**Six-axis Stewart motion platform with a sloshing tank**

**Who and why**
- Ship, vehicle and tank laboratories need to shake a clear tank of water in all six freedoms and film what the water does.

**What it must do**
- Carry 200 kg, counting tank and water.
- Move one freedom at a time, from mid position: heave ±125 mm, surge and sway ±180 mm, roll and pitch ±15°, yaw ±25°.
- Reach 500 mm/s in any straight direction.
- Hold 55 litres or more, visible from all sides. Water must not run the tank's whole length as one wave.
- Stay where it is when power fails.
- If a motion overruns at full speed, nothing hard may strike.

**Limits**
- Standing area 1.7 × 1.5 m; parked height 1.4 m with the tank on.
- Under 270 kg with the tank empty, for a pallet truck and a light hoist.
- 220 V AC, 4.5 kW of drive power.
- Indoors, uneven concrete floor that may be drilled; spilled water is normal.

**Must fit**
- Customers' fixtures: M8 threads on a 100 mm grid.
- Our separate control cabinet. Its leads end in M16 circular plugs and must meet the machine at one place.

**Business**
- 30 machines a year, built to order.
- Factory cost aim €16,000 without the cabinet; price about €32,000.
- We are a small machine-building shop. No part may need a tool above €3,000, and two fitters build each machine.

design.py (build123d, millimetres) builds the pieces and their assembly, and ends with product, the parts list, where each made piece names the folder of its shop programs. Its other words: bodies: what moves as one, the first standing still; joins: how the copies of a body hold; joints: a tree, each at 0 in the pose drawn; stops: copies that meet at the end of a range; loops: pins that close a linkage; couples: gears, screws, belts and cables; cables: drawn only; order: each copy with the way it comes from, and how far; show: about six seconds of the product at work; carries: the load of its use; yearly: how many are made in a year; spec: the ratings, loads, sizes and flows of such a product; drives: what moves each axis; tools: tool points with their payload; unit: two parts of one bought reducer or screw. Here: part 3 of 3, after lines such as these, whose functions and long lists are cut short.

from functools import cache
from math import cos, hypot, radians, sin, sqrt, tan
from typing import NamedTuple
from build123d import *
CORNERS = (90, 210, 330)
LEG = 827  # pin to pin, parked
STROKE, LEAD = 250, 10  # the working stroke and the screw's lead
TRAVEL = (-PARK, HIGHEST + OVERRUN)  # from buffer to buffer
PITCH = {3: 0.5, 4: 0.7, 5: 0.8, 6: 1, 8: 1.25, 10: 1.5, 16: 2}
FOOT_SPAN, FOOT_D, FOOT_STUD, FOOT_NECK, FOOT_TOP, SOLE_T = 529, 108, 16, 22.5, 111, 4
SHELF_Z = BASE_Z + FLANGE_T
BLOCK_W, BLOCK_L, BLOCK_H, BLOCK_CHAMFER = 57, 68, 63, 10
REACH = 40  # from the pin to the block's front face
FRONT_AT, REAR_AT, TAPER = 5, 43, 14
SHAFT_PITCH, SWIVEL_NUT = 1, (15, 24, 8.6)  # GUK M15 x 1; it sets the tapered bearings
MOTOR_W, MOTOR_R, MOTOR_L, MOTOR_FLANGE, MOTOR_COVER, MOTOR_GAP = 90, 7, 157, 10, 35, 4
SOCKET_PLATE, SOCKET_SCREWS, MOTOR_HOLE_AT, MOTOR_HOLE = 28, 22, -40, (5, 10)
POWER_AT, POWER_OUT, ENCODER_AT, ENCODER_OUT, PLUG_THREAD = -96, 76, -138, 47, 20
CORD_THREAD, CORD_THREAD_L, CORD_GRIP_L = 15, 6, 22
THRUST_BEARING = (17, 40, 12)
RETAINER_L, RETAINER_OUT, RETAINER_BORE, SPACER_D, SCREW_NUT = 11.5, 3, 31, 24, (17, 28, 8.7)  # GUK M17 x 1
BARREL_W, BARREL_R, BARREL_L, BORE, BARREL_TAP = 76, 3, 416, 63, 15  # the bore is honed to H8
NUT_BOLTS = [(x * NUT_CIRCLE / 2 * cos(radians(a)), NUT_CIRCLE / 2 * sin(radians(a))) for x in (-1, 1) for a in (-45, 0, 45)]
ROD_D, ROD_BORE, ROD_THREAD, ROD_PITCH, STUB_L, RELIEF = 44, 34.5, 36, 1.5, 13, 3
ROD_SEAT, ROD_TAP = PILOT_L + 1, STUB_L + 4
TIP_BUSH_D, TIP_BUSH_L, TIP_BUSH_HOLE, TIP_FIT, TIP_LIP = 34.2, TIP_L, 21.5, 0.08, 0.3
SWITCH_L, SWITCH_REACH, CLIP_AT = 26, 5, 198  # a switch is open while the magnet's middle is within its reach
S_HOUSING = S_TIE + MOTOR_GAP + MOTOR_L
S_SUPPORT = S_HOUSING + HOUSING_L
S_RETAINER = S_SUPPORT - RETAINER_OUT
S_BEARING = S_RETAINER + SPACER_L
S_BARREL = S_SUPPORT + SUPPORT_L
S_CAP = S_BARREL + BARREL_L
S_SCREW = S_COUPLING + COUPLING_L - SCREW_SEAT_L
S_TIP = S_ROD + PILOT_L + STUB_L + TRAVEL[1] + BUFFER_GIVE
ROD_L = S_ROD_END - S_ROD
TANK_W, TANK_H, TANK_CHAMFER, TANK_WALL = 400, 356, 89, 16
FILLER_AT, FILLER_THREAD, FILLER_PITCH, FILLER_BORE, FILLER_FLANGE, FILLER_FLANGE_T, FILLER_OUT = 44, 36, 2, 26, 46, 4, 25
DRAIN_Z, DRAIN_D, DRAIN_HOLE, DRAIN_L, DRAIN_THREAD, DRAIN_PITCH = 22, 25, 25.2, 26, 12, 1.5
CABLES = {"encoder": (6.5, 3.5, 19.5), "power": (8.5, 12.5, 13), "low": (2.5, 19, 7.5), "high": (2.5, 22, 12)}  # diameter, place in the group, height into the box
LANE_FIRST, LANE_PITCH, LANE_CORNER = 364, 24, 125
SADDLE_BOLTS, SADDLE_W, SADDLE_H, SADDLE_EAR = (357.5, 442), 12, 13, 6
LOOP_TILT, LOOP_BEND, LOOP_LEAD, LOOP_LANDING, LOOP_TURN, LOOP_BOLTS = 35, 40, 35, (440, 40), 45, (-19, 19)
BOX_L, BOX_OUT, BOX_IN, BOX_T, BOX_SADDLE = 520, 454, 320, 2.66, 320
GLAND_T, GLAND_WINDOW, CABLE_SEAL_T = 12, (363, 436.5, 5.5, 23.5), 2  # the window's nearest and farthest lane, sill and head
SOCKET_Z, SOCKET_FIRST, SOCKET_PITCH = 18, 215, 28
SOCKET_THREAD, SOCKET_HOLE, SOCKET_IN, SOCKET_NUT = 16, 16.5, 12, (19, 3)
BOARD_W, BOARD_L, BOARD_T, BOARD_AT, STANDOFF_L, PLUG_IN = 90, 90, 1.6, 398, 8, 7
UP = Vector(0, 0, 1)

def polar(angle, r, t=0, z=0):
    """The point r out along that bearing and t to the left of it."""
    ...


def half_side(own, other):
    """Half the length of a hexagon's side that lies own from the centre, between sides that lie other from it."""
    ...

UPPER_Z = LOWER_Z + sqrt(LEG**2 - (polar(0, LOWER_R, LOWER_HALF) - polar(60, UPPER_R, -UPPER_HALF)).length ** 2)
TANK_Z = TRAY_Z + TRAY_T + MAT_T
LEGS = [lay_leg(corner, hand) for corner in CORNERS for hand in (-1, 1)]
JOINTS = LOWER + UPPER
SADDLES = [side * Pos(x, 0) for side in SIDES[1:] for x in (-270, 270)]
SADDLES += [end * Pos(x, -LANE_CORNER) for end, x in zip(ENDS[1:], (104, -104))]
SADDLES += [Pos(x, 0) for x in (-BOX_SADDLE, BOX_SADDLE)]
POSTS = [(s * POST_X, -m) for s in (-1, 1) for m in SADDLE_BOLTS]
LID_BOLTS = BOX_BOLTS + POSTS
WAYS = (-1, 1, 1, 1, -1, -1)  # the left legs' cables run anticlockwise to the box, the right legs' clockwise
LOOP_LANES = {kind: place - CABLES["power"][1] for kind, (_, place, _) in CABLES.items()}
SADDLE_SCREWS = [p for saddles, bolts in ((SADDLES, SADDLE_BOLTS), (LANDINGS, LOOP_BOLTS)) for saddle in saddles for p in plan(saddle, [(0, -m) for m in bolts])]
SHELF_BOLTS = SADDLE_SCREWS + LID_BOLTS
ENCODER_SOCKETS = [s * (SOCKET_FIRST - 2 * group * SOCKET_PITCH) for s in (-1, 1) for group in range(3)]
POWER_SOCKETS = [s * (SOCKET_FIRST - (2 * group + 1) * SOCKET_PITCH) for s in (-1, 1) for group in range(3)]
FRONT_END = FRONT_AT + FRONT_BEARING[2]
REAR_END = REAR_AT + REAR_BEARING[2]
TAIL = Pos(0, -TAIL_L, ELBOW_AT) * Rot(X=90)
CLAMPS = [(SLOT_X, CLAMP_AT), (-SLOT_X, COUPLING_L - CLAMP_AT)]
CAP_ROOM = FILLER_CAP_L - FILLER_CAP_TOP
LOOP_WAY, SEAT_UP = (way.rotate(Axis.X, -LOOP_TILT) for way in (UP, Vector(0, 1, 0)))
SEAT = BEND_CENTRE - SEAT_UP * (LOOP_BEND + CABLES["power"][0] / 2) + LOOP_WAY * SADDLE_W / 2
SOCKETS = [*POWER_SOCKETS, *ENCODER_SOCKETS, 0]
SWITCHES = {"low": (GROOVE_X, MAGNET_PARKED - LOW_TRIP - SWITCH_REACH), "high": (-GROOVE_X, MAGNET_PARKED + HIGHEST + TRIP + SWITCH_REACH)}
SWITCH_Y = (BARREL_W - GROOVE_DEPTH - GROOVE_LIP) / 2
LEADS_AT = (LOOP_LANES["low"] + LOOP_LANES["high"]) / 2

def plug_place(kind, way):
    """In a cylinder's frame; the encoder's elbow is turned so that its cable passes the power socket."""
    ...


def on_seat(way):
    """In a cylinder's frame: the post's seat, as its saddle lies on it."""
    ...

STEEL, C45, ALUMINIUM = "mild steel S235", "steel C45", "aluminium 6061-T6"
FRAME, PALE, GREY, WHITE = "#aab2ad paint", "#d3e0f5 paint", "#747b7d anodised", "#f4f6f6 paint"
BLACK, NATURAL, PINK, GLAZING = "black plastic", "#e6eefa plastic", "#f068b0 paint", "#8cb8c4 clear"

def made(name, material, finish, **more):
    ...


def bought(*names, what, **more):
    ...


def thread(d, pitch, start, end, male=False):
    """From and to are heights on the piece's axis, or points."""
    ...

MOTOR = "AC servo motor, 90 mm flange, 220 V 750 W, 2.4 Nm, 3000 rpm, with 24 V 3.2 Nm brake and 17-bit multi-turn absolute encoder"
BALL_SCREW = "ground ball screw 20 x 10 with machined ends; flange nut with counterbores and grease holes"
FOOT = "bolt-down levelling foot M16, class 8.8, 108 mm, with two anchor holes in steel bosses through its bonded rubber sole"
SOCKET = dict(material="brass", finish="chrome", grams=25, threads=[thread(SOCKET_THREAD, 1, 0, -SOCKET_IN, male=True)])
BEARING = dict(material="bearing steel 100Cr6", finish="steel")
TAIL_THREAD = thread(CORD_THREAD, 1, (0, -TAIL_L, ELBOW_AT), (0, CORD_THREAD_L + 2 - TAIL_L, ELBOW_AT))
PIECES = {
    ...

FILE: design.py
    **made("Rod", C45, "chrome", threads=[thread(ROD_THREAD, ROD_PITCH, ROD_SEAT, ROD_SEAT + ROD_TAP), thread(ROD_THREAD, ROD_PITCH, ROD_L, ROD_L - ROD_TAP)]),
    **made("Rod end", C45, "zinc steel", threads=[thread(ROD_THREAD, ROD_PITCH, -STUB_L, -RELIEF, male=True)]),
    **made("Tip bush", "acetal (POM)", "white plastic"),
    **made("Deck", STEEL, "#56585a paint"),
    **made("Tank tray", STEEL, WHITE),
    **made("Lifting lug", STEEL, WHITE),
    **made("Tank mat", "rubber CR", "black rubber"),
    **made("Tank floor", "acrylic", GLAZING),
    **made("Tank side", "acrylic", GLAZING),
    **made("Tank slope", "acrylic", GLAZING),
    **made("Filler slope", "acrylic", GLAZING),
    **made("Tank top", "acrylic", GLAZING),
    **made("End gasket", "rubber CR", "black rubber"),
    **made("Tank end", "acrylic", GLAZING),
    **made("Baffle", "acrylic", GLAZING),
    **made("Filler neck", "acrylic", BLACK, threads=[thread(FILLER_THREAD, FILLER_PITCH, FILLER_OUT, 0, male=True)]),
    **made("Filler cap", "stainless steel 304", "stainless steel", threads=[thread(FILLER_THREAD, FILLER_PITCH, 0, CAP_ROOM - 5)]),
    **made("Cap seal", "rubber CR", "black rubber"),
    **made("Drain sleeve", "stainless steel 304", "stainless steel"),
    **made("Cable saddle", "PA12", BLACK),
    **made("Gland block", "PA12", BLACK),
    **made("Lid post", "PA12", BLACK),
    **made("Connector box", "galvanised steel DX51D", "zinc steel"),
    **made("Box lid", "galvanised steel DX51D", "zinc steel"),
    **made("Limit board", "FR4", "green plastic"),
    **made("Lid gasket", "foam", "black rubber"),
    **made("Lid window", "PC", "clear"),
    **made("Cable seal", "rubber CR", "black rubber"),
    **made("Front collar", "stainless steel 304", "stainless steel"),
    **made("Rear collar", "stainless steel 304", "stainless steel"),
    **made("Cable post", "PA12", NATURAL),
    **made("Loop saddle", "PA12", NATURAL),
    **bought("Motor", what=MOTOR, material="aluminium", finish="#e6eefa paint", grams=3100, threads=[
        thread(PLUG_THREAD, 1, (0, POWER_OUT + 8, POWER_AT), (0, POWER_OUT, POWER_AT), male=True), thread(PLUG_THREAD, 1, (0, ENCODER_OUT, ENCODER_AT), (0, ENCODER_OUT - 8, ENCODER_AT)),
        thread(MOTOR_HOLE[0], PITCH[MOTOR_HOLE[0]], (0, MOTOR_W / 2, MOTOR_HOLE_AT), (0, MOTOR_W / 2 - MOTOR_HOLE[1], MOTOR_HOLE_AT))]),
    **bought("Motor rotor", what=MOTOR, material="steel", finish="steel", grams=900),
    **bought("Power plug", what="keyed circular elbow plug with coupling ring, 7 poles, 250 V 10 A, leading earth pin", material="PA6", finish="#22b022 plastic", grams=30, threads=[thread(PLUG_THREAD, 1, 0, 9), TAIL_THREAD]),
    **bought("Encoder plug", what="keyed circular elbow plug with coupling ring, 8 poles, shielded", material="PA6", finish="#aab4c4 plastic", grams=30, threads=[thread(PLUG_THREAD, 1, 0, -6, male=True), TAIL_THREAD]),
    **bought("Cord grip", what="cord grip M15 x 1 for a circular plug, with collet and seal, for cables of 6 to 9 mm", material="PA6", finish=NATURAL, grams=6, threads=[thread(CORD_THREAD, 1, 0, -CORD_THREAD_L, male=True)]),
    **bought("Coupling", what="disc coupling 40 x 46 with clamp hubs, bores 16 and 14 with keyways, 8 Nm, 16 Nm peak", material="aluminium", finish="black paint", grams=120,
             threads=[thread(5, PITCH[5], (x, -0.75, z), (x, -14, z)) for x, z in CLAMPS]),
    **bought("Ball screw", what=BALL_SCREW, material="steel", finish="steel", grams=1120, threads=[
        thread(SCREW_NUT[0], 1, S_RETAINER - SCREW_NUT[2] - 2 - S_SCREW, S_RETAINER + 3 - S_SCREW, male=True)]),
    **bought("Ball nut", what=BALL_SCREW, material="steel", finish="steel", grams=380),
    **bought("Thrust outer ring", "Thrust inner ring", what="angular contact ball bearing 7203 B 2RS, 17 x 40 x 12, from a matched back-to-back pair (DB) ground for 500 N of preload", **BEARING),
    **bought("Tip outer ring", "Tip inner ring", what="deep groove ball bearing 6901 2RS, 12 x 24 x 6", **BEARING),
    **bought("Front cup", what="cup of tapered roller bearing 32004 X", **BEARING),
    **bought("Front cone", what="cone of tapered roller bearing 32004 X", **BEARING),
    **bought("Rear cup", what="cup of tapered roller bearing 30202", **BEARING),
    **bought("Rear cone", what="cone of tapered roller bearing 30202", **BEARING),
    **bought("Front seal", what="steel-cased lip seal G 35 x 42 x 4, NBR", material="rubber NBR", finish="black rubber", grams=4),
    **bought("Rear seal", what="steel-cased lip seal G 25 x 35 x 4, NBR", material="rubber NBR", finish="black rubber", grams=4),
    **bought("Needle bearing", what="sealed drawn cup needle bearing HK1214 RS, 12 x 18 x 14, greased for life", grams=10, **BEARING),
    **bought("Block nipple", "Bush nipple", "Nut nipple", what="flush drive-in grease nipple, 6 mm, with ball check", material="steel", finish="zinc steel"),
    **bought("Breather", what="press-in sintered stainless breather, 6 mm", material="stainless steel 316", finish="stainless steel"),
    **bought("Swivel locknut", what="self-locking slotted nut GUK M15 x 1", material="steel", finish="zinc steel", threads=[thread(SWIVEL_NUT[0], SHAFT_PITCH, 0, SWIVEL_NUT[2])]),
    **bought("Screw locknut", what="self-locking slotted nut GUK M17 x 1", material="steel", finish="blackened steel", threads=[thread(SCREW_NUT[0], 1, 0, SCREW_NUT[2])]),
    **bought("Preload shim", what="laminated peel shim 32 x 39.8, 48 layers of 0.025, peeled to fit", material="stainless steel 304", finish="stainless steel"),
    **bought("Motor key", "Screw key", what="DIN 6885 A parallel key 5 x 5 x 18", material="steel C45", finish="steel"),
    **bought("Circlip", what="DIN 472 circlip 35 x 1.5", material="spring steel", finish="blackened steel", flexible=True),
    **bought("Tip circlip", what="DIN 471 circlip 12 x 1", material="spring steel", finish="blackened steel", flexible=True),
    **bought("Guide band", what="PTFE guide tape 5.6 x 2", material="PTFE", finish="#d8c890 plastic"),
    **bought("Magnet band", what="split piston magnet ring 56 x 61 x 6, NBR-bonded ferrite, Br 250 mT, magnetised axially", material="rubber NBR", finish="black rubber", grams=10),
    **bought("Wiper", what="steel-cased rod wiper 44 x 54 x 7, NBR", material="rubber NBR", finish="#c8dcf0 plastic", grams=12),
    **bought("Limit switch", what="reed cylinder switch for 4 mm T-slot, normally closed, opens at 3 mT, 24 V 0.1 A, with clamp screw", material="PA6", finish=BLACK, grams=5),
    **bought("Lead clip", what="self-adhesive cable clip", material="PA6", finish=NATURAL),
    **bought("Foot", what=FOOT, material="steel", finish="chrome", threads=[thread(FOOT_STUD, PITCH[FOOT_STUD], FOOT_TOP, FOOT_NECK, male=True)]),
    **bought("Foot sole", what=FOOT, material="rubber NBR", finish="#e09a28 plastic"),
    **bought("Spring washer", what="DIN 127 spring washer 16", material="spring steel", finish="zinc steel"),
    **bought("Eye bolt", what="JIS B 1168 lifting eye bolt M8", material="stainless steel 304", finish="stainless steel", threads=[thread(8, PITCH[8], 0, -15, male=True)]),
    **bought("Drain valve", what="self-closing drain valve M12 x 1.5 for a push-on hose coupling, with captive NBR seal, stainless", material="stainless steel 316", finish="stainless steel", threads=[thread(DRAIN_THREAD, DRAIN_PITCH, 0, -12, male=True)]),
    **bought("Power socket", what="circular panel socket M16 x 1, IP67, with potted back, 7 poles, 250 V 10 A, earth pin bonded to its shell", **SOCKET),
    **bought("Encoder socket", what="circular panel socket M16 x 1, IP67, 8 poles, shielded", **SOCKET),
    **bought("Limit socket", what="circular panel socket M16 x 1, IP67, 14 poles, 24 V", **SOCKET),
    **bought("Socket nut", what="panel nut M16 x 1", material="brass", finish="chrome", threads=[thread(SOCKET_THREAD, 1, 0, SOCKET_NUT[1])]),
    **bought("Levelling nut", "Foot nut", what="ISO4032 M16"),
    **bought("Foot washer", what="ISO7089 M16"),
    **bought("Dowel", what="ISO2338 6x16"),
    **bought("Base screw", what="ISO4762 M8x12"),
    **bought("Deck screw", what="ISO10642 M8x20"),
    **bought("Pin set screw", what="ISO4026 M5x8"),
    **bought("Fork screw", what="ISO4762 M6x16"),
    **bought("Retainer set screw", what="ISO4026 M4x16"),
    **bought("Clevis screw", what="ISO4762 M6x20"),
    **bought("Tie screw", what="ISO4762 M5x20", finish=PINK),
    **bought("Clamp screw", "Nut screw", what="ISO4762 M5x16"),
    **bought("Housing screw", what="ISO4762 M6x25"),
    **bought("Barrel screw", "Cap screw", what="ISO4762 M6x30"),
    **bought("Tie washer", what="ISO7089 M6"),  # class 300 HV
    **bought("Post screw", what="ISO4762 M5x12", finish="zinc steel"),
    **bought("Post insert", what="INSERT M4x8"),
    **bought("Loop screw", what="ISO7380 M4x20", finish="zinc steel"),
    **bought("Tray screw", what="ISO7380 M6x12", finish="zinc steel"),
    **bought("Shelf standoff", what="STANDOFF M4x12"),
    **bought("Saddle screw", what="ISO7380 M4x10"),
    **bought("Standoff", what="STANDOFF M3x8"),
    **bought("Board screw", what="ISO7380 M3x6"),
    **bought("Box screw", what="ISO7380 M4x30"),
    **bought("Earth stud", what="STUD M5x16"),
    **bought("Earth washer", what="ISO7089 M5"),
    **bought("Earth nut", what="ISO7040 M5"),
}

# Copies to a leg or a joint, where there are more than one
EACH = dict.fromkeys(("Clevis screw", "Tie screw", "Tie rod", "Tie washer", "Housing screw", "Barrel screw", "Cap screw", "Fork screw", "Base screw", "Deck screw"), 4) | {"Nut screw": len(NUT_BOLTS)}
EACH |= dict.fromkeys(("Dowel", "Needle bearing", "Thrust washer", "Clamp screw", "Slot plug", "Thrust outer ring", "Thrust inner ring", "Limit switch", "Guide band", "Cord grip", "Post insert", "Loop screw"), 2)
SIX = range(1, 7)


def of(k, *names):
    """The copies of these pieces that belong to leg or joint k; joints 7 to 12 are the upper ones."""
    return [f"{name}-{(k - 1) * EACH.get(name, 1) + i + 1}" for name in names for i in range(EACH.get(name, 1))]


def first(count, *names):
    return [f"{name}-{i + 1}" for name in names for i in range(count)]


def block_of(j):
    return f"Lower block-{j}" if j <= 6 else f"Upper block-{j - 6}"


def joined(copies, others, how):
    return [[a, b, how] for a in copies for b in others]


def put(copies, way=None, travel=0, **more):
    return {"put": copies, **({"from": way, "travel": travel} if way is not None else {}), **more}


def group(name, *steps):
    return {"group": name, "steps": list(steps)}


# ---- links and axes
# The working stroke gives surge and sway of 220, heave of 144, roll and pitch of 19 and yaw of 30 each way, one at a time.
# The passive joints need no stops: they are free for every mix of strokes from buffer to buffer, which turns a lower pin 29 and an upper pin 36 toward its block at most.

SWIVEL = ("Swivel shaft", "Front collar", "Front cone", "Rear cone", "Rear collar", "Swivel locknut", "Needle bearing", "Thrust washer")
IN_BLOCK = ("Front cup", "Rear cup", "Front seal", "Rear seal", "Block nipple")
WIRING = ("Power plug", "Encoder plug", "Cord grip", "Lead clip", "Cable post", "Post screw", "Post insert", "Loop saddle", "Loop screw")
IN_BARREL = ("Breather", "Bush nipple", "Nut nipple")
SHELL = ["Tank floor-1", "Tank side-1", "Filler slope-1", "Tank top-1", "Tank slope-1", "Tank side-2"]
BODIES = {"frame": ["Base flange-1"]}
BODIES["deck"] = [
    "Deck-1", *first(6, "Upper block"), *first(24, "Deck screw"), *[c for j in range(7, 13) for c in of(j, "Dowel", "Circlip", *IN_BLOCK)],
    *SHELL, *first(1, "Tank tray", "Tank mat", "Baffle", "Filler neck", "Cap seal", "Filler cap"), *first(2, "End gasket", "Tank end", "Drain sleeve", "Drain valve"), *first(4, "Tray screw", "Lifting lug", "Eye bolt"),
]
AXES, LOOPS = [], []
for k, leg in zip(SIX, LEGS):
    BODIES[f"lower swivel {k}"] = of(k, *SWIVEL)
    BODIES[f"cylinder {k}"] = of(
        k, "Barrel", "Joint pin", "Pin set screw", "Clevis", "Cage plate", "Clevis screw", "Tie screw", "Tie rod", "Tie washer", "Motor", *WIRING, "Coupling housing", "Slot plug", "Housing screw",
        "Bearing block", "Thrust outer ring", "Preload shim", "Retainer ring", "Retainer set screw", "Rear buffer", "Barrel screw", "Limit switch", "Front cap", "Cap screw", "Rod bush", "Front buffer", "Wiper", *IN_BARREL)
    BODIES[f"screw {k}"] = of(k, "Ball screw", "Motor rotor", "Motor key", "Screw key", "Coupling", "Clamp screw", "Thrust inner ring", "Spacer", "Screw locknut", "Tip inner ring", "Tip circlip")
    BODIES[f"tip guide {k}"] = of(k, "Tip bush", "Tip outer ring")
    BODIES[f"rod {k}"] = of(k, "Rod", "Ball nut", "Nut screw", "Piston", "Guide band", "Magnet band", "Rod end", "Fork", "Fork screw") + of(k + 6, "Joint pin", "Pin set screw")
    BODIES[f"upper swivel {k}"] = of(k + 6, *SWIVEL)
    lower, upper = leg.lower, leg.upper
    AXES += [
        {"name": f"lower swivel {k}", "type": "hinge", "on": "frame", "moves": f"lower swivel {k}", "at": lower.at + lower.into * (REACH + BLOCK_L / 2), "axis": lower.into, "range": [-38, 38]},
        {"name": f"lower pin {k}", "type": "hinge", "on": f"lower swivel {k}", "moves": f"cylinder {k}", "at": lower.at, "axis": lower.pin, "range": [-30, 30]},
        {"name": f"screw {k}", "type": "hinge", "on": f"cylinder {k}", "moves": f"screw {k}", "at": lower.at + leg.axis * (S_BEARING + THRUST_BEARING[2]), "axis": leg.axis},
        {"name": f"tip guide {k}", "type": "hinge", "on": f"screw {k}", "moves": f"tip guide {k}", "at": lower.at + leg.axis * (S_TIP + TIP_BUSH_L / 2), "axis": leg.axis},
        # The rod has no key: it twists on its screw as the joints ask, and the controller allows for lead x twist / 360; the couple leaves that out
        {"name": f"leg {k}", "type": "turn-slide", "on": f"cylinder {k}", "moves": f"rod {k}", "at": lower.at + leg.axis * S_CAP, "axis": leg.axis, "range": {"slide": list(TRAVEL), "turn": [-40, 40]}},
        {"name": f"upper pin {k}", "type": "hinge", "on": f"rod {k}", "moves": f"upper swivel {k}", "at": upper.at, "axis": upper.pin, "range": [-37, 56]},
    ]
    seats = [upper.at + upper.into * (REACH + y) for y in ((FRONT_AT + FRONT_END) / 2, (REAR_AT + REAR_END) / 2)]
    if k == 1:
        AXES.append({"name": "upper swivel 1", "type": "hinge", "on": "upper swivel 1", "moves": "deck", "at": (seats[0] + seats[1]) / 2, "axis": upper.into, "range": [-55, 45]})
    else:  # the other upper swivels are the same hinge with the same range, and close their loops at both bearings
        LOOPS += [{"between": [f"upper swivel {k}", "deck"], "at": seat, "axis": upper.into} for seat in seats]

# ---- joins: the base and the tray are MIG welded; the tank's shell is joined with gap-filling two-part acrylic cement, and its ends and its mat are bonded with polyurethane.
# All screws go in with threadlocker. Polyurethane also fills the gap behind the tray's rim, which has no join here

JOINS = [
    *joined(first(3, "Side tube", "Corner tube", "Corner brace"), ["Base flange-1"], "weld"),
    *[[f"Side tube-{i}", f"{name}-{j}", "weld"] for name in ("Corner tube", "Corner brace") for i in (1, 2, 3) for j in (1, 2, 3) if i != j],
    *[[f"Corner pad-{i}", f"{name}-{i}", "weld"] for name in ("Corner tube", "Corner brace") for i in (1, 2, 3)],
    *[[f"Foot sleeve-{k}", f"Side tube-{(k + 1) // 2}", "weld"] for k in SIX],
    *joined(first(4, "Lifting lug"), ["Tank tray-1"], "weld"),
    *joined(["Tank tray-1", "Tank floor-1"], ["Tank mat-1"], "glue"),
    *[[a, b, "glue"] for a, b in zip(SHELL, SHELL[1:] + SHELL[:1])],
    *joined(SHELL, ["End gasket-1", "End gasket-2", "Baffle-1"], "glue"),
    ["Filler neck-1", "Filler slope-1", "glue"],
    ["Cap seal-1", "Filler cap-1", "glue"],
    *[[f"{name}-{i}", f"Tank end-{i}", "glue"] for name in ("End gasket", "Drain sleeve") for i in (1, 2)],
    *joined(first(4, "Standoff"), ["Connector box-1"], "press"),
    *joined(first(2, "Gland block") + first(len(POSTS), "Lid post"), ["Connector box-1"], "glue"),
    *[[f"Cable seal-{i}", f"Gland block-{i}", "glue"] for i in (1, 2)],
    *joined(["Lid gasket-1", "Lid window-1"], ["Box lid-1"], "glue"),
    *joined([*first(len(SHELF_BOLTS), "Shelf standoff"), "Earth stud-1"], ["Base flange-1"], "press"),
]
for j in range(1, 13):
    JOINS += joined(of(j, *IN_BLOCK), [block_of(j)], "press") + joined(of(j, "Needle bearing"), of(j, "Swivel shaft"), "press")
    JOINS += [[washer, needle, "press"] for washer, needle in zip(of(j, "Thrust washer"), of(j, "Needle bearing"))]
    JOINS += joined(of(j, "Circlip"), [block_of(j)], "snap") + joined(of(j, "Dowel"), [f"Corner pad-{(j + 1) // 2}" if j <= 6 else "Deck-1"], "press")
for k in SIX:
    for names, holder, how in (
        (("Rod bush", "Wiper"), "Front cap", "press"), (("Front buffer",), "Front cap", "glue"), (("Rear buffer",), "Bearing block", "glue"), (("Lead clip",), "Motor", "glue"),
        (("Ball screw", "Motor rotor"), "Coupling", "clamp"), (("Limit switch",), "Barrel", "clamp"), (IN_BARREL, "Barrel", "press"), (("Tip outer ring",), "Tip bush", "snap"),
        (("Tip circlip",), "Ball screw", "snap"), (("Post insert",), "Cable post", "press"), (("Slot plug",), "Coupling housing", "press"),
    ):
        JOINS += joined(of(k, *names), of(k, holder), how)

# ---- order of assembly


def swivel_steps(j):
    """Each cup is pressed against its stop by itself; the front cone is laid in, the shaft slides through it, and the rear cone slides on from behind."""
    joint = JOINTS[j - 1]
    front, rear = -joint.into, joint.into
    on_eye = [put([copy], way, 20) for name in ("Needle bearing", "Thrust washer") for copy, way in zip(of(j, name), (joint.pin, -joint.pin))]
    return [
        group(f"eye {j}", put(of(j, "Swivel shaft")), *on_eye, put(of(j, "Front collar"), rear, 80)),
        group(
            f"swivel {j}", put([block_of(j)]), put(of(j, "Block nipple"), joint.up, 10), put(of(j, "Circlip"), rear, 35), put(of(j, "Rear cup"), rear, 30),
            *[put(of(j, name), front, 25) for name in ("Front cup", "Front cone", "Front seal")], put([f"@eye {j}"], front, 80),
            *[put(of(j, name), rear, 30) for name in ("Rear cone", "Rear seal", "Rear collar", "Swivel locknut")]),
    ]


def pinning_steps(j):
    joint = JOINTS[j - 1]
    return [put([f"@swivel {j}"], joint.out, 70), put(of(j, "Joint pin"), joint.pin, 60), put(of(j, "Pin set screw"), joint.out, 20)]


def leg_steps(k):
    leg = LEGS[k - 1]
    up, down, inward = leg.axis, -leg.axis, leg.axis.cross(leg.lower.pin)
    rings = list(zip(of(k, "Thrust inner ring"), of(k, "Thrust outer ring")))
    return [
        *swivel_steps(k), *swivel_steps(k + 6),
        group(
            f"support {k}", put(of(k, "Bearing block")), put(list(rings[1]), down, 45), put(list(rings[0]), down, 35), put(of(k, "Preload shim"), down, 20), put(of(k, "Retainer ring"), down, 20),
            put(of(k, "Retainer set screw"), -inward, 25), put(of(k, "Rear buffer"), up, 25)),
        group(f"cap {k}", put(of(k, "Front cap")), put(of(k, "Rod bush"), down, 50), put(of(k, "Front buffer"), down, 25), put(of(k, "Wiper"), up, 15)),
        group(f"cage foot {k}", put(of(k, "Clevis")), put(of(k, "Cage plate"), up, 15), put(of(k, "Clevis screw"), up, 30)),
        group(f"motor {k}", put(of(k, "Motor", "Motor rotor")), put(of(k, "Motor key"), -inward, 10)),
        group(f"piston {k}", put(of(k, "Piston")), put(of(k, "Guide band"), in_place="wound"), put(of(k, "Magnet band"), in_place="opened")),
        group(f"tip {k}", put(of(k, "Tip bush")), put(of(k, "Tip outer ring", "Tip inner ring"), up, 15)),
        group(f"barrel {k}", put(of(k, "Barrel")), put(of(k, "Breather", "Bush nipple"), leg.lower.pin, 10), put(of(k, "Nut nipple"), inward, 10)),
        group(
            f"leg {k}", put(of(k, "Ball screw", "Ball nut")), put([f"@piston {k}"], up, 420), put(of(k, "Nut screw"), down, 35),
            put([f"@tip {k}"], up, 35), put(of(k, "Tip circlip"), up, 10), put(of(k, "Rod"), up, 360), put(of(k, "Rod end"), up, 30),
            put([f"@support {k}"], down, 100), put(of(k, "Spacer"), down, 60), put(of(k, "Screw locknut"), down, 45), put(of(k, "Screw key"), -inward, 10),
            put([f"@barrel {k}"], up, 490), put(of(k, "Barrel screw"), down, 50), put([f"@cap {k}"], up, 110), put(of(k, "Cap screw"), up, 45), put(of(k, "Limit switch"), up, 410),
            put(of(k, "Fork"), up, 20), put(of(k, "Fork screw"), up, 80),
            put(of(k, "Coupling housing"), down, 50), put(of(k, "Housing screw"), down, 100), put(of(k, "Coupling"), down, 70), put([f"@motor {k}"], down, 45),
            put(of(k, "Clamp screw"), inward, 60), put(of(k, "Slot plug"), inward, 15), put(of(k, "Tie washer"), down, 160), put(of(k, "Tie rod"), down, 180), put([f"@cage foot {k}"], down, 15), put(of(k, "Tie screw"), down, 30),
            *pinning_steps(k), *pinning_steps(k + 6)),
    ]


def wiring_steps(k):
    """The plugs come on their cables, which are then laid on the post and clamped."""
    leg, way = LEGS[k - 1], WAYS[k - 1]
    inward, seat = leg.axis.cross(leg.lower.pin), Plane(leg.cylinder() * on_seat(way)).z_dir
    plugs = [
        group(f"{kind} plug {k}", put(of(k, f"{kind.title()} plug")), put([grip], Plane(leg.cylinder() * plug_place(kind, way) * TAIL).z_dir, 10))
        for kind, grip in zip(("power", "encoder"), of(k, "Cord grip"))]
    return [
        *plugs, put([f"@encoder plug {k}"], inward, 60), put([f"@power plug {k}"], inward, 20), put(of(k, "Lead clip"), inward, 20),
        group(f"post {k}", put(of(k, "Cable post")), put(of(k, "Post insert"), seat, 12)), put([f"@post {k}"], inward, 20), put(of(k, "Post screw"), inward, 20),
        put(of(k, "Loop saddle"), seat, 20), put(of(k, "Loop screw"), seat, 25),
    ]


TANK_WAYS = [("Tank side-1", (-1, 0, 0)), ("Baffle-1", UP), ("Tank side-2", (1, 0, 0)), ("Tank top-1", UP), ("@filler", (-1, 0, 1)), ("Tank slope-1", (1, 0, 1))]
FILLER_WAY = Vector(-1, 0, 1).normalized()
ORDER = [
    put(["Base flange-1"]), put([*first(len(SHELF_BOLTS), "Shelf standoff"), "Earth stud-1"], -UP, 20),
    put(first(3, "Side tube"), UP, 50), put(first(3, "Corner tube", "Corner brace"), UP, 50), put(first(6, "Foot sleeve"), UP, 50), put(first(3, "Corner pad"), UP, 30),
    *[step for k in SIX for step in (group(f"foot {k}", put(of(k, "Foot", "Foot sole")), put(of(k, "Levelling nut"), UP, 100)), put([f"@foot {k}"], -UP, 90))],
    put(first(6, "Foot washer"), UP, 45), put(first(6, "Spring washer"), UP, 45), put(first(6, "Foot nut"), UP, 45), put(first(12, "Dowel"), UP, 25),
    group(
        "box", put(["Connector box-1"]), put(first(4, "Standoff"), -UP, 15), put(first(6, "Power socket", "Encoder socket") + ["Limit socket-1"], (0, 1, 0), 25),
        put(first(len(SOCKETS), "Socket nut"), (0, -1, 0), 15), put(["Limit board-1"], UP, 35), put(first(4, "Board screw"), UP, 35),
        put(first(2, "Gland block") + first(len(POSTS), "Lid post"), UP, 35), put(["Cable seal-1"], (-1, 0, 0), 10), put(["Cable seal-2"], (1, 0, 0), 10)),
    put(["@box"], UP, 50), put(["Earth washer-1"], UP, 35), put(["Earth nut-1"], UP, 35),
    # The motor cables are threaded and laid before saddles and lid go on; these are lifted again for the switches' leads once their leg stands
    put(first(len(SADDLES), "Cable saddle") + first(12, "Loop saddle")[6:], UP, 60), put(first(len(SADDLE_SCREWS), "Saddle screw"), UP, 50),
    group("lid", put(["Box lid-1"]), put(["Lid gasket-1"], -UP, 10), put(["Lid window-1"], UP, 10)), put(["@lid"], UP, 60), put(first(len(LID_BOLTS), "Box screw"), UP, 45),
    # The shop's jig holds each leg and its upper block until the deck is on; the deck is laid on plain, and its dowels are driven from above one at a time
    *[step for k in SIX for step in (*leg_steps(k), put([f"@leg {k}"], UP, 30), put(of(k, "Base screw"), UP, 30))],
    *[step for k in SIX for step in wiring_steps(k)],
    put(["Deck-1"], UP, 30), put(first(24, "Dowel")[12:], UP, 20), put(first(24, "Deck screw"), UP, 30),
    group("filler", put(["Filler slope-1"]), put(["Filler neck-1"], -FILLER_WAY, 50)),
    group("filler cap", put(["Filler cap-1"]), put(["Cap seal-1"], -FILLER_WAY, 35)),
    group(
        "tank", put(["Tank floor-1"]), *[put([name], way, 40) for name, way in TANK_WAYS],
        *[put([f"{name}-{i}"], (0, way, 0), 35) for name in ("End gasket", "Tank end", "Drain sleeve", "Drain valve") for i, way in ((1, -1), (2, 1))], put(["@filler cap"], FILLER_WAY, 35)),
    group(
        "tray", put(["Tank tray-1"]), put(first(2, "Lifting lug"), (1, 0, 0), 20), put(first(4, "Lifting lug")[2:], (-1, 0, 0), 20),
        put(first(4, "Eye bolt"), UP, 25), put(["Tank mat-1"], UP, 30), put(["@tank"], UP, 30)),
    put(["@tray"], UP, 30), put(first(4, "Tray screw"), UP, 20),
]

# ---- cables


def to_post(kind, way):
    """In a cylinder's frame, as (point, heading): from a plug or a switch, through the saddle on the post."""
    d, x, out = CABLES[kind][0], -way * LOOP_LANES[kind], Vector(0, 1, 0)
    near, far = (SEAT + (x, 0, 0) + SEAT_UP * d / 2 + LOOP_WAY * s * SADDLE_W / 2 for s in (-1, 1))
    if kind in SWITCHES:  # down the groove, between the housing's slots, through the clip, and round through the post's window
        groove, s, face = way * SWITCHES[kind][0], SWITCHES[kind][1], MOTOR_W / 2 + 1.6
        middle, radius = x + way * LEADS_AT, (near.Y - face) / (1 + SEAT_UP.Y)
        centre = near - SEAT_UP * radius
        run = [(groove, SWITCH_Y, s - SWITCH_L / 2), (groove, SWITCH_Y, S_BARREL + 34), (groove, BARREL_W / 2 + 2, S_BARREL + 8), (middle, face, S_SUPPORT + 2), (middle, face, S_HOUSING + 22), (x, face, CLIP_AT + 4)]
        points = [*[(Vector(p), -UP) for p in run], (centre - out * radius, -UP), (centre - UP * radius, out)]
    else:
        grip = Plane(plug_place(kind, way) * TAIL * Pos(Z=CORD_GRIP_L))
        points = [(grip.origin, grip.z_dir)]
    return [*points, (near, LOOP_WAY), (far, LOOP_WAY)]


def free_loop(k, start, heading, z):
    """The loop as it hangs when parked: a lead, then one arc in the plane of the leg and its swivel, down to the height z."""
    leg = LEGS[k - 1]
    out = leg.lower.into
    rise, start = (leg.axis - out * leg.axis.dot(out)).normalized(), start + heading * LOOP_LEAD
    inside = rise * heading.dot(out) - out * heading.dot(rise)
    radius = (start.Z - z) / (rise - inside).Z
    centre = start + inside * radius
    at = lambda body, angle: [body, centre + (rise * cos(radians(angle)) - out * sin(radians(angle))) * radius, -out * cos(radians(angle)) - rise * sin(radians(angle))]
    return [[f"cylinder {k}", start, heading], at(f"cylinder {k}", 30), at(f"lower swivel {k}", 105), at("frame", 180)]


def leg_cable(k, kind):
    """From a leg's plug or switch to its post, in a free loop to the shelf, along the shelf and into the box."""
    leg, way, (d, place, height) = LEGS[k - 1], WAYS[k - 1], CABLES[kind]
    side, lane_group = -way, 4 - k if way > 0 else (k - 5) % 6
    lane, z = LANE_FIRST + lane_group * LANE_PITCH + place, SHELF_Z + d / 2
    frame, bearing, out = Plane(leg.cylinder()), leg.corner, (0, 1, 0)
    on_shelf = lambda bearing, r, t: ["frame", polar(bearing, r, way * t, z), polar(bearing, 0, way)]
    points = [[f"cylinder {k}", frame.from_local_coords(at), frame.from_local_coords(heading) - frame.origin] for at, heading in to_post(kind, way)]
    points += free_loop(k, *points[-1][1:], z)
    corner_half, side_half, bend = half_side(lane + LANE_CORNER, lane), half_side(lane, lane + LANE_CORNER), 24
    landing = leg.hand * way * LOOP_LANDING[1] - LOOP_LANES[kind]
    points += [["frame", polar(bearing, r, way * landing, z), polar(bearing, 1)] for r in (LOOP_LANDING[0] - SADDLE_W / 2, lane + LANE_CORNER - LOOP_TURN)]
    points += [on_shelf(bearing, lane + LANE_CORNER, t) for t in (landing + LOOP_TURN, corner_half - bend)]
    if leg.corner == CORNERS[0]:
        points += [on_shelf(bearing + 60 * way, lane, t) for t in (bend - side_half, side_half - bend)]
        points += [on_shelf(bearing + 120 * way, lane + LANE_CORNER, t) for t in (bend - corner_half, corner_half - bend)]
    points += [on_shelf(270, lane, t) for t in (bend - side_half, SADDLE_W / 2 + 2 - BOX_SADDLE)]
    inside = lambda x, y, above, heading=(way, 0, 0): ["frame", (side * x, y, SHELF_Z + above), heading]
    points += [inside(x, -lane, height) for x in (BOX_L / 2 + CABLE_SEAL_T + 1, BOX_L / 2 - GLAND_T)]
    if kind in SWITCHES:  # the thin leads keep to the floor, and the thick cables cross over them
        points += [inside(x, -lane, BOX_T + d / 2) for x in (SOCKET_FIRST, BOARD_W / 2 + 24)] + [inside(BOARD_W / 2 - PLUG_IN, -lane, STANDOFF_L + BOARD_T + 3)]
    else:
        x, turn = (POWER_SOCKETS if kind == "power" else ENCODER_SOCKETS)[3 + lane_group], 4.5 * d
        points += [inside(x + turn, -lane, height), inside(x, turn - lane, SOCKET_Z, out), inside(x, -BOX_IN - SOCKET_IN, SOCKET_Z, out)]
    return {"d": d, "finish": "#c4c8ce plastic", "through": points}


# ---- show

HOME = 161  # the deck works about this height above its parked one


def pose(surge=0, sway=0, heave=0, roll=0, pitch=0, yaw=0):
    """The six strokes that put the deck there."""
    middle = Vector(0, 0, UPPER_Z)
    deck = Pos(middle + (surge, sway, HOME + heave)) * Rot(roll, pitch, yaw) * Pos(-middle)
    return {f"leg {k}.slide": round(((deck * Pos(leg.upper.at)).position - leg.lower.at).length - LEG, 1) + 0 for k, leg in zip(SIX, LEGS)}


POSES = [pose(), pose(heave=140), pose(pitch=15), pose(pitch=-15), pose(roll=15), pose(roll=-15), pose(surge=200), pose(sway=200), pose(yaw=20), pose(heave=-HOME)]

product = {
    "name": "Six-axis Stewart motion platform with sloshing tank",
    "yearly": 30,
    "pieces": PIECES,
    "bodies": BODIES,
    "joins": JOINS,
    "joints": AXES,
    "loops": LOOPS,
    "stops": [{"joint": f"leg {k}.slide", "at": at, "between": of(k, *pair)} for k in SIX for at, pair in zip(TRAVEL, (("Ball nut", "Rear buffer"), ("Piston", "Front buffer")))],
    "couples": [{"follows": f"screw {k}", "drive": f"leg {k}.slide", "ratio": -360 / LEAD, "between": of(k, "Ball screw", "Ball nut"), "unit": True} for k in SIX],
    # 2.4 N m rated and 7.1 N m peak on a 10 mm lead at 90%; 3000 rpm gives 500 mm/s
    "drives": [{"joint": f"leg {k}.slide", "by": of(k, "Motor", "Motor rotor"), "rated": 1350, "peak": 4000, "speed": 500, "brake": True} for k in SIX],
    "tools": [{"on": "Deck-1", "at": [0, 0, TANK_Z + TANK_H / 3], "payload_kg": 170}],  # 200 kg with the empty tank and its tray
    # The drives, controller, 24 V supply and emergency stop stand in a cabinet of their own, and plug into the connector box.
    # 220 V AC: a 10 A breaker and a servo drive a leg, 3 A rated and 9 A peak, which trips on overload -> power socket -> power cable (4 x 0.75 + 2 x 0.5 mm2, drag-chain grade, as all are) -> motor. The cabinet has a 30 mA leakage breaker; its stop button opens the drives' contactor and torque-off inputs.
    # 24 V DC, 0.5 A a leg: the drive's brake output -> power socket -> two more cores of the power cable -> brake, which closes without current.
    # 5 V DC, 0.15 A a leg: the drive's feedback port -> encoder socket -> shielded encoder cable -> absolute encoder.
    # 24 V DC, 0.15 A: limit socket -> fuse on the limit board -> a two-core lead to each of twelve closed reed switches and back -> the drives' low and high limit inputs, which latch and stop all six legs at peak torque.
    # All twelve stay closed from park to the top of the working stroke, and none is bridged. Between that stroke and park the controller keeps to half speed.
    # Earth: each power cable's earth core -> its motor and leg; the power sockets' shells -> connector box -> earth stud -> base.
    "cables": [
        *[leg_cable(k, kind) for k in SIX for kind in CABLES],
        {"d": 6, "finish": "grey plastic", "through": [["frame", (0, BOARD_L / 2 - PLUG_IN - BOARD_AT, SHELF_Z + STANDOFF_L + BOARD_T + 4), (0, 1, 0)], ["frame", (0, -BOX_IN - SOCKET_IN, SHELF_Z + SOCKET_Z), (0, 1, 0)]]},
    ],
    "order": ORDER,
    "show": [{"move": move, "seconds": 0.8} for move in POSES],
    "carries": [{"on": ["Deck-1"], "newtons": 1700}],
    "spec": {"size": [1518, None, 1213], "grams": 210000, "volts": 220, "watts": 4500},  # the mass is an estimate: 180 kg of platform and 30 kg of tank
}
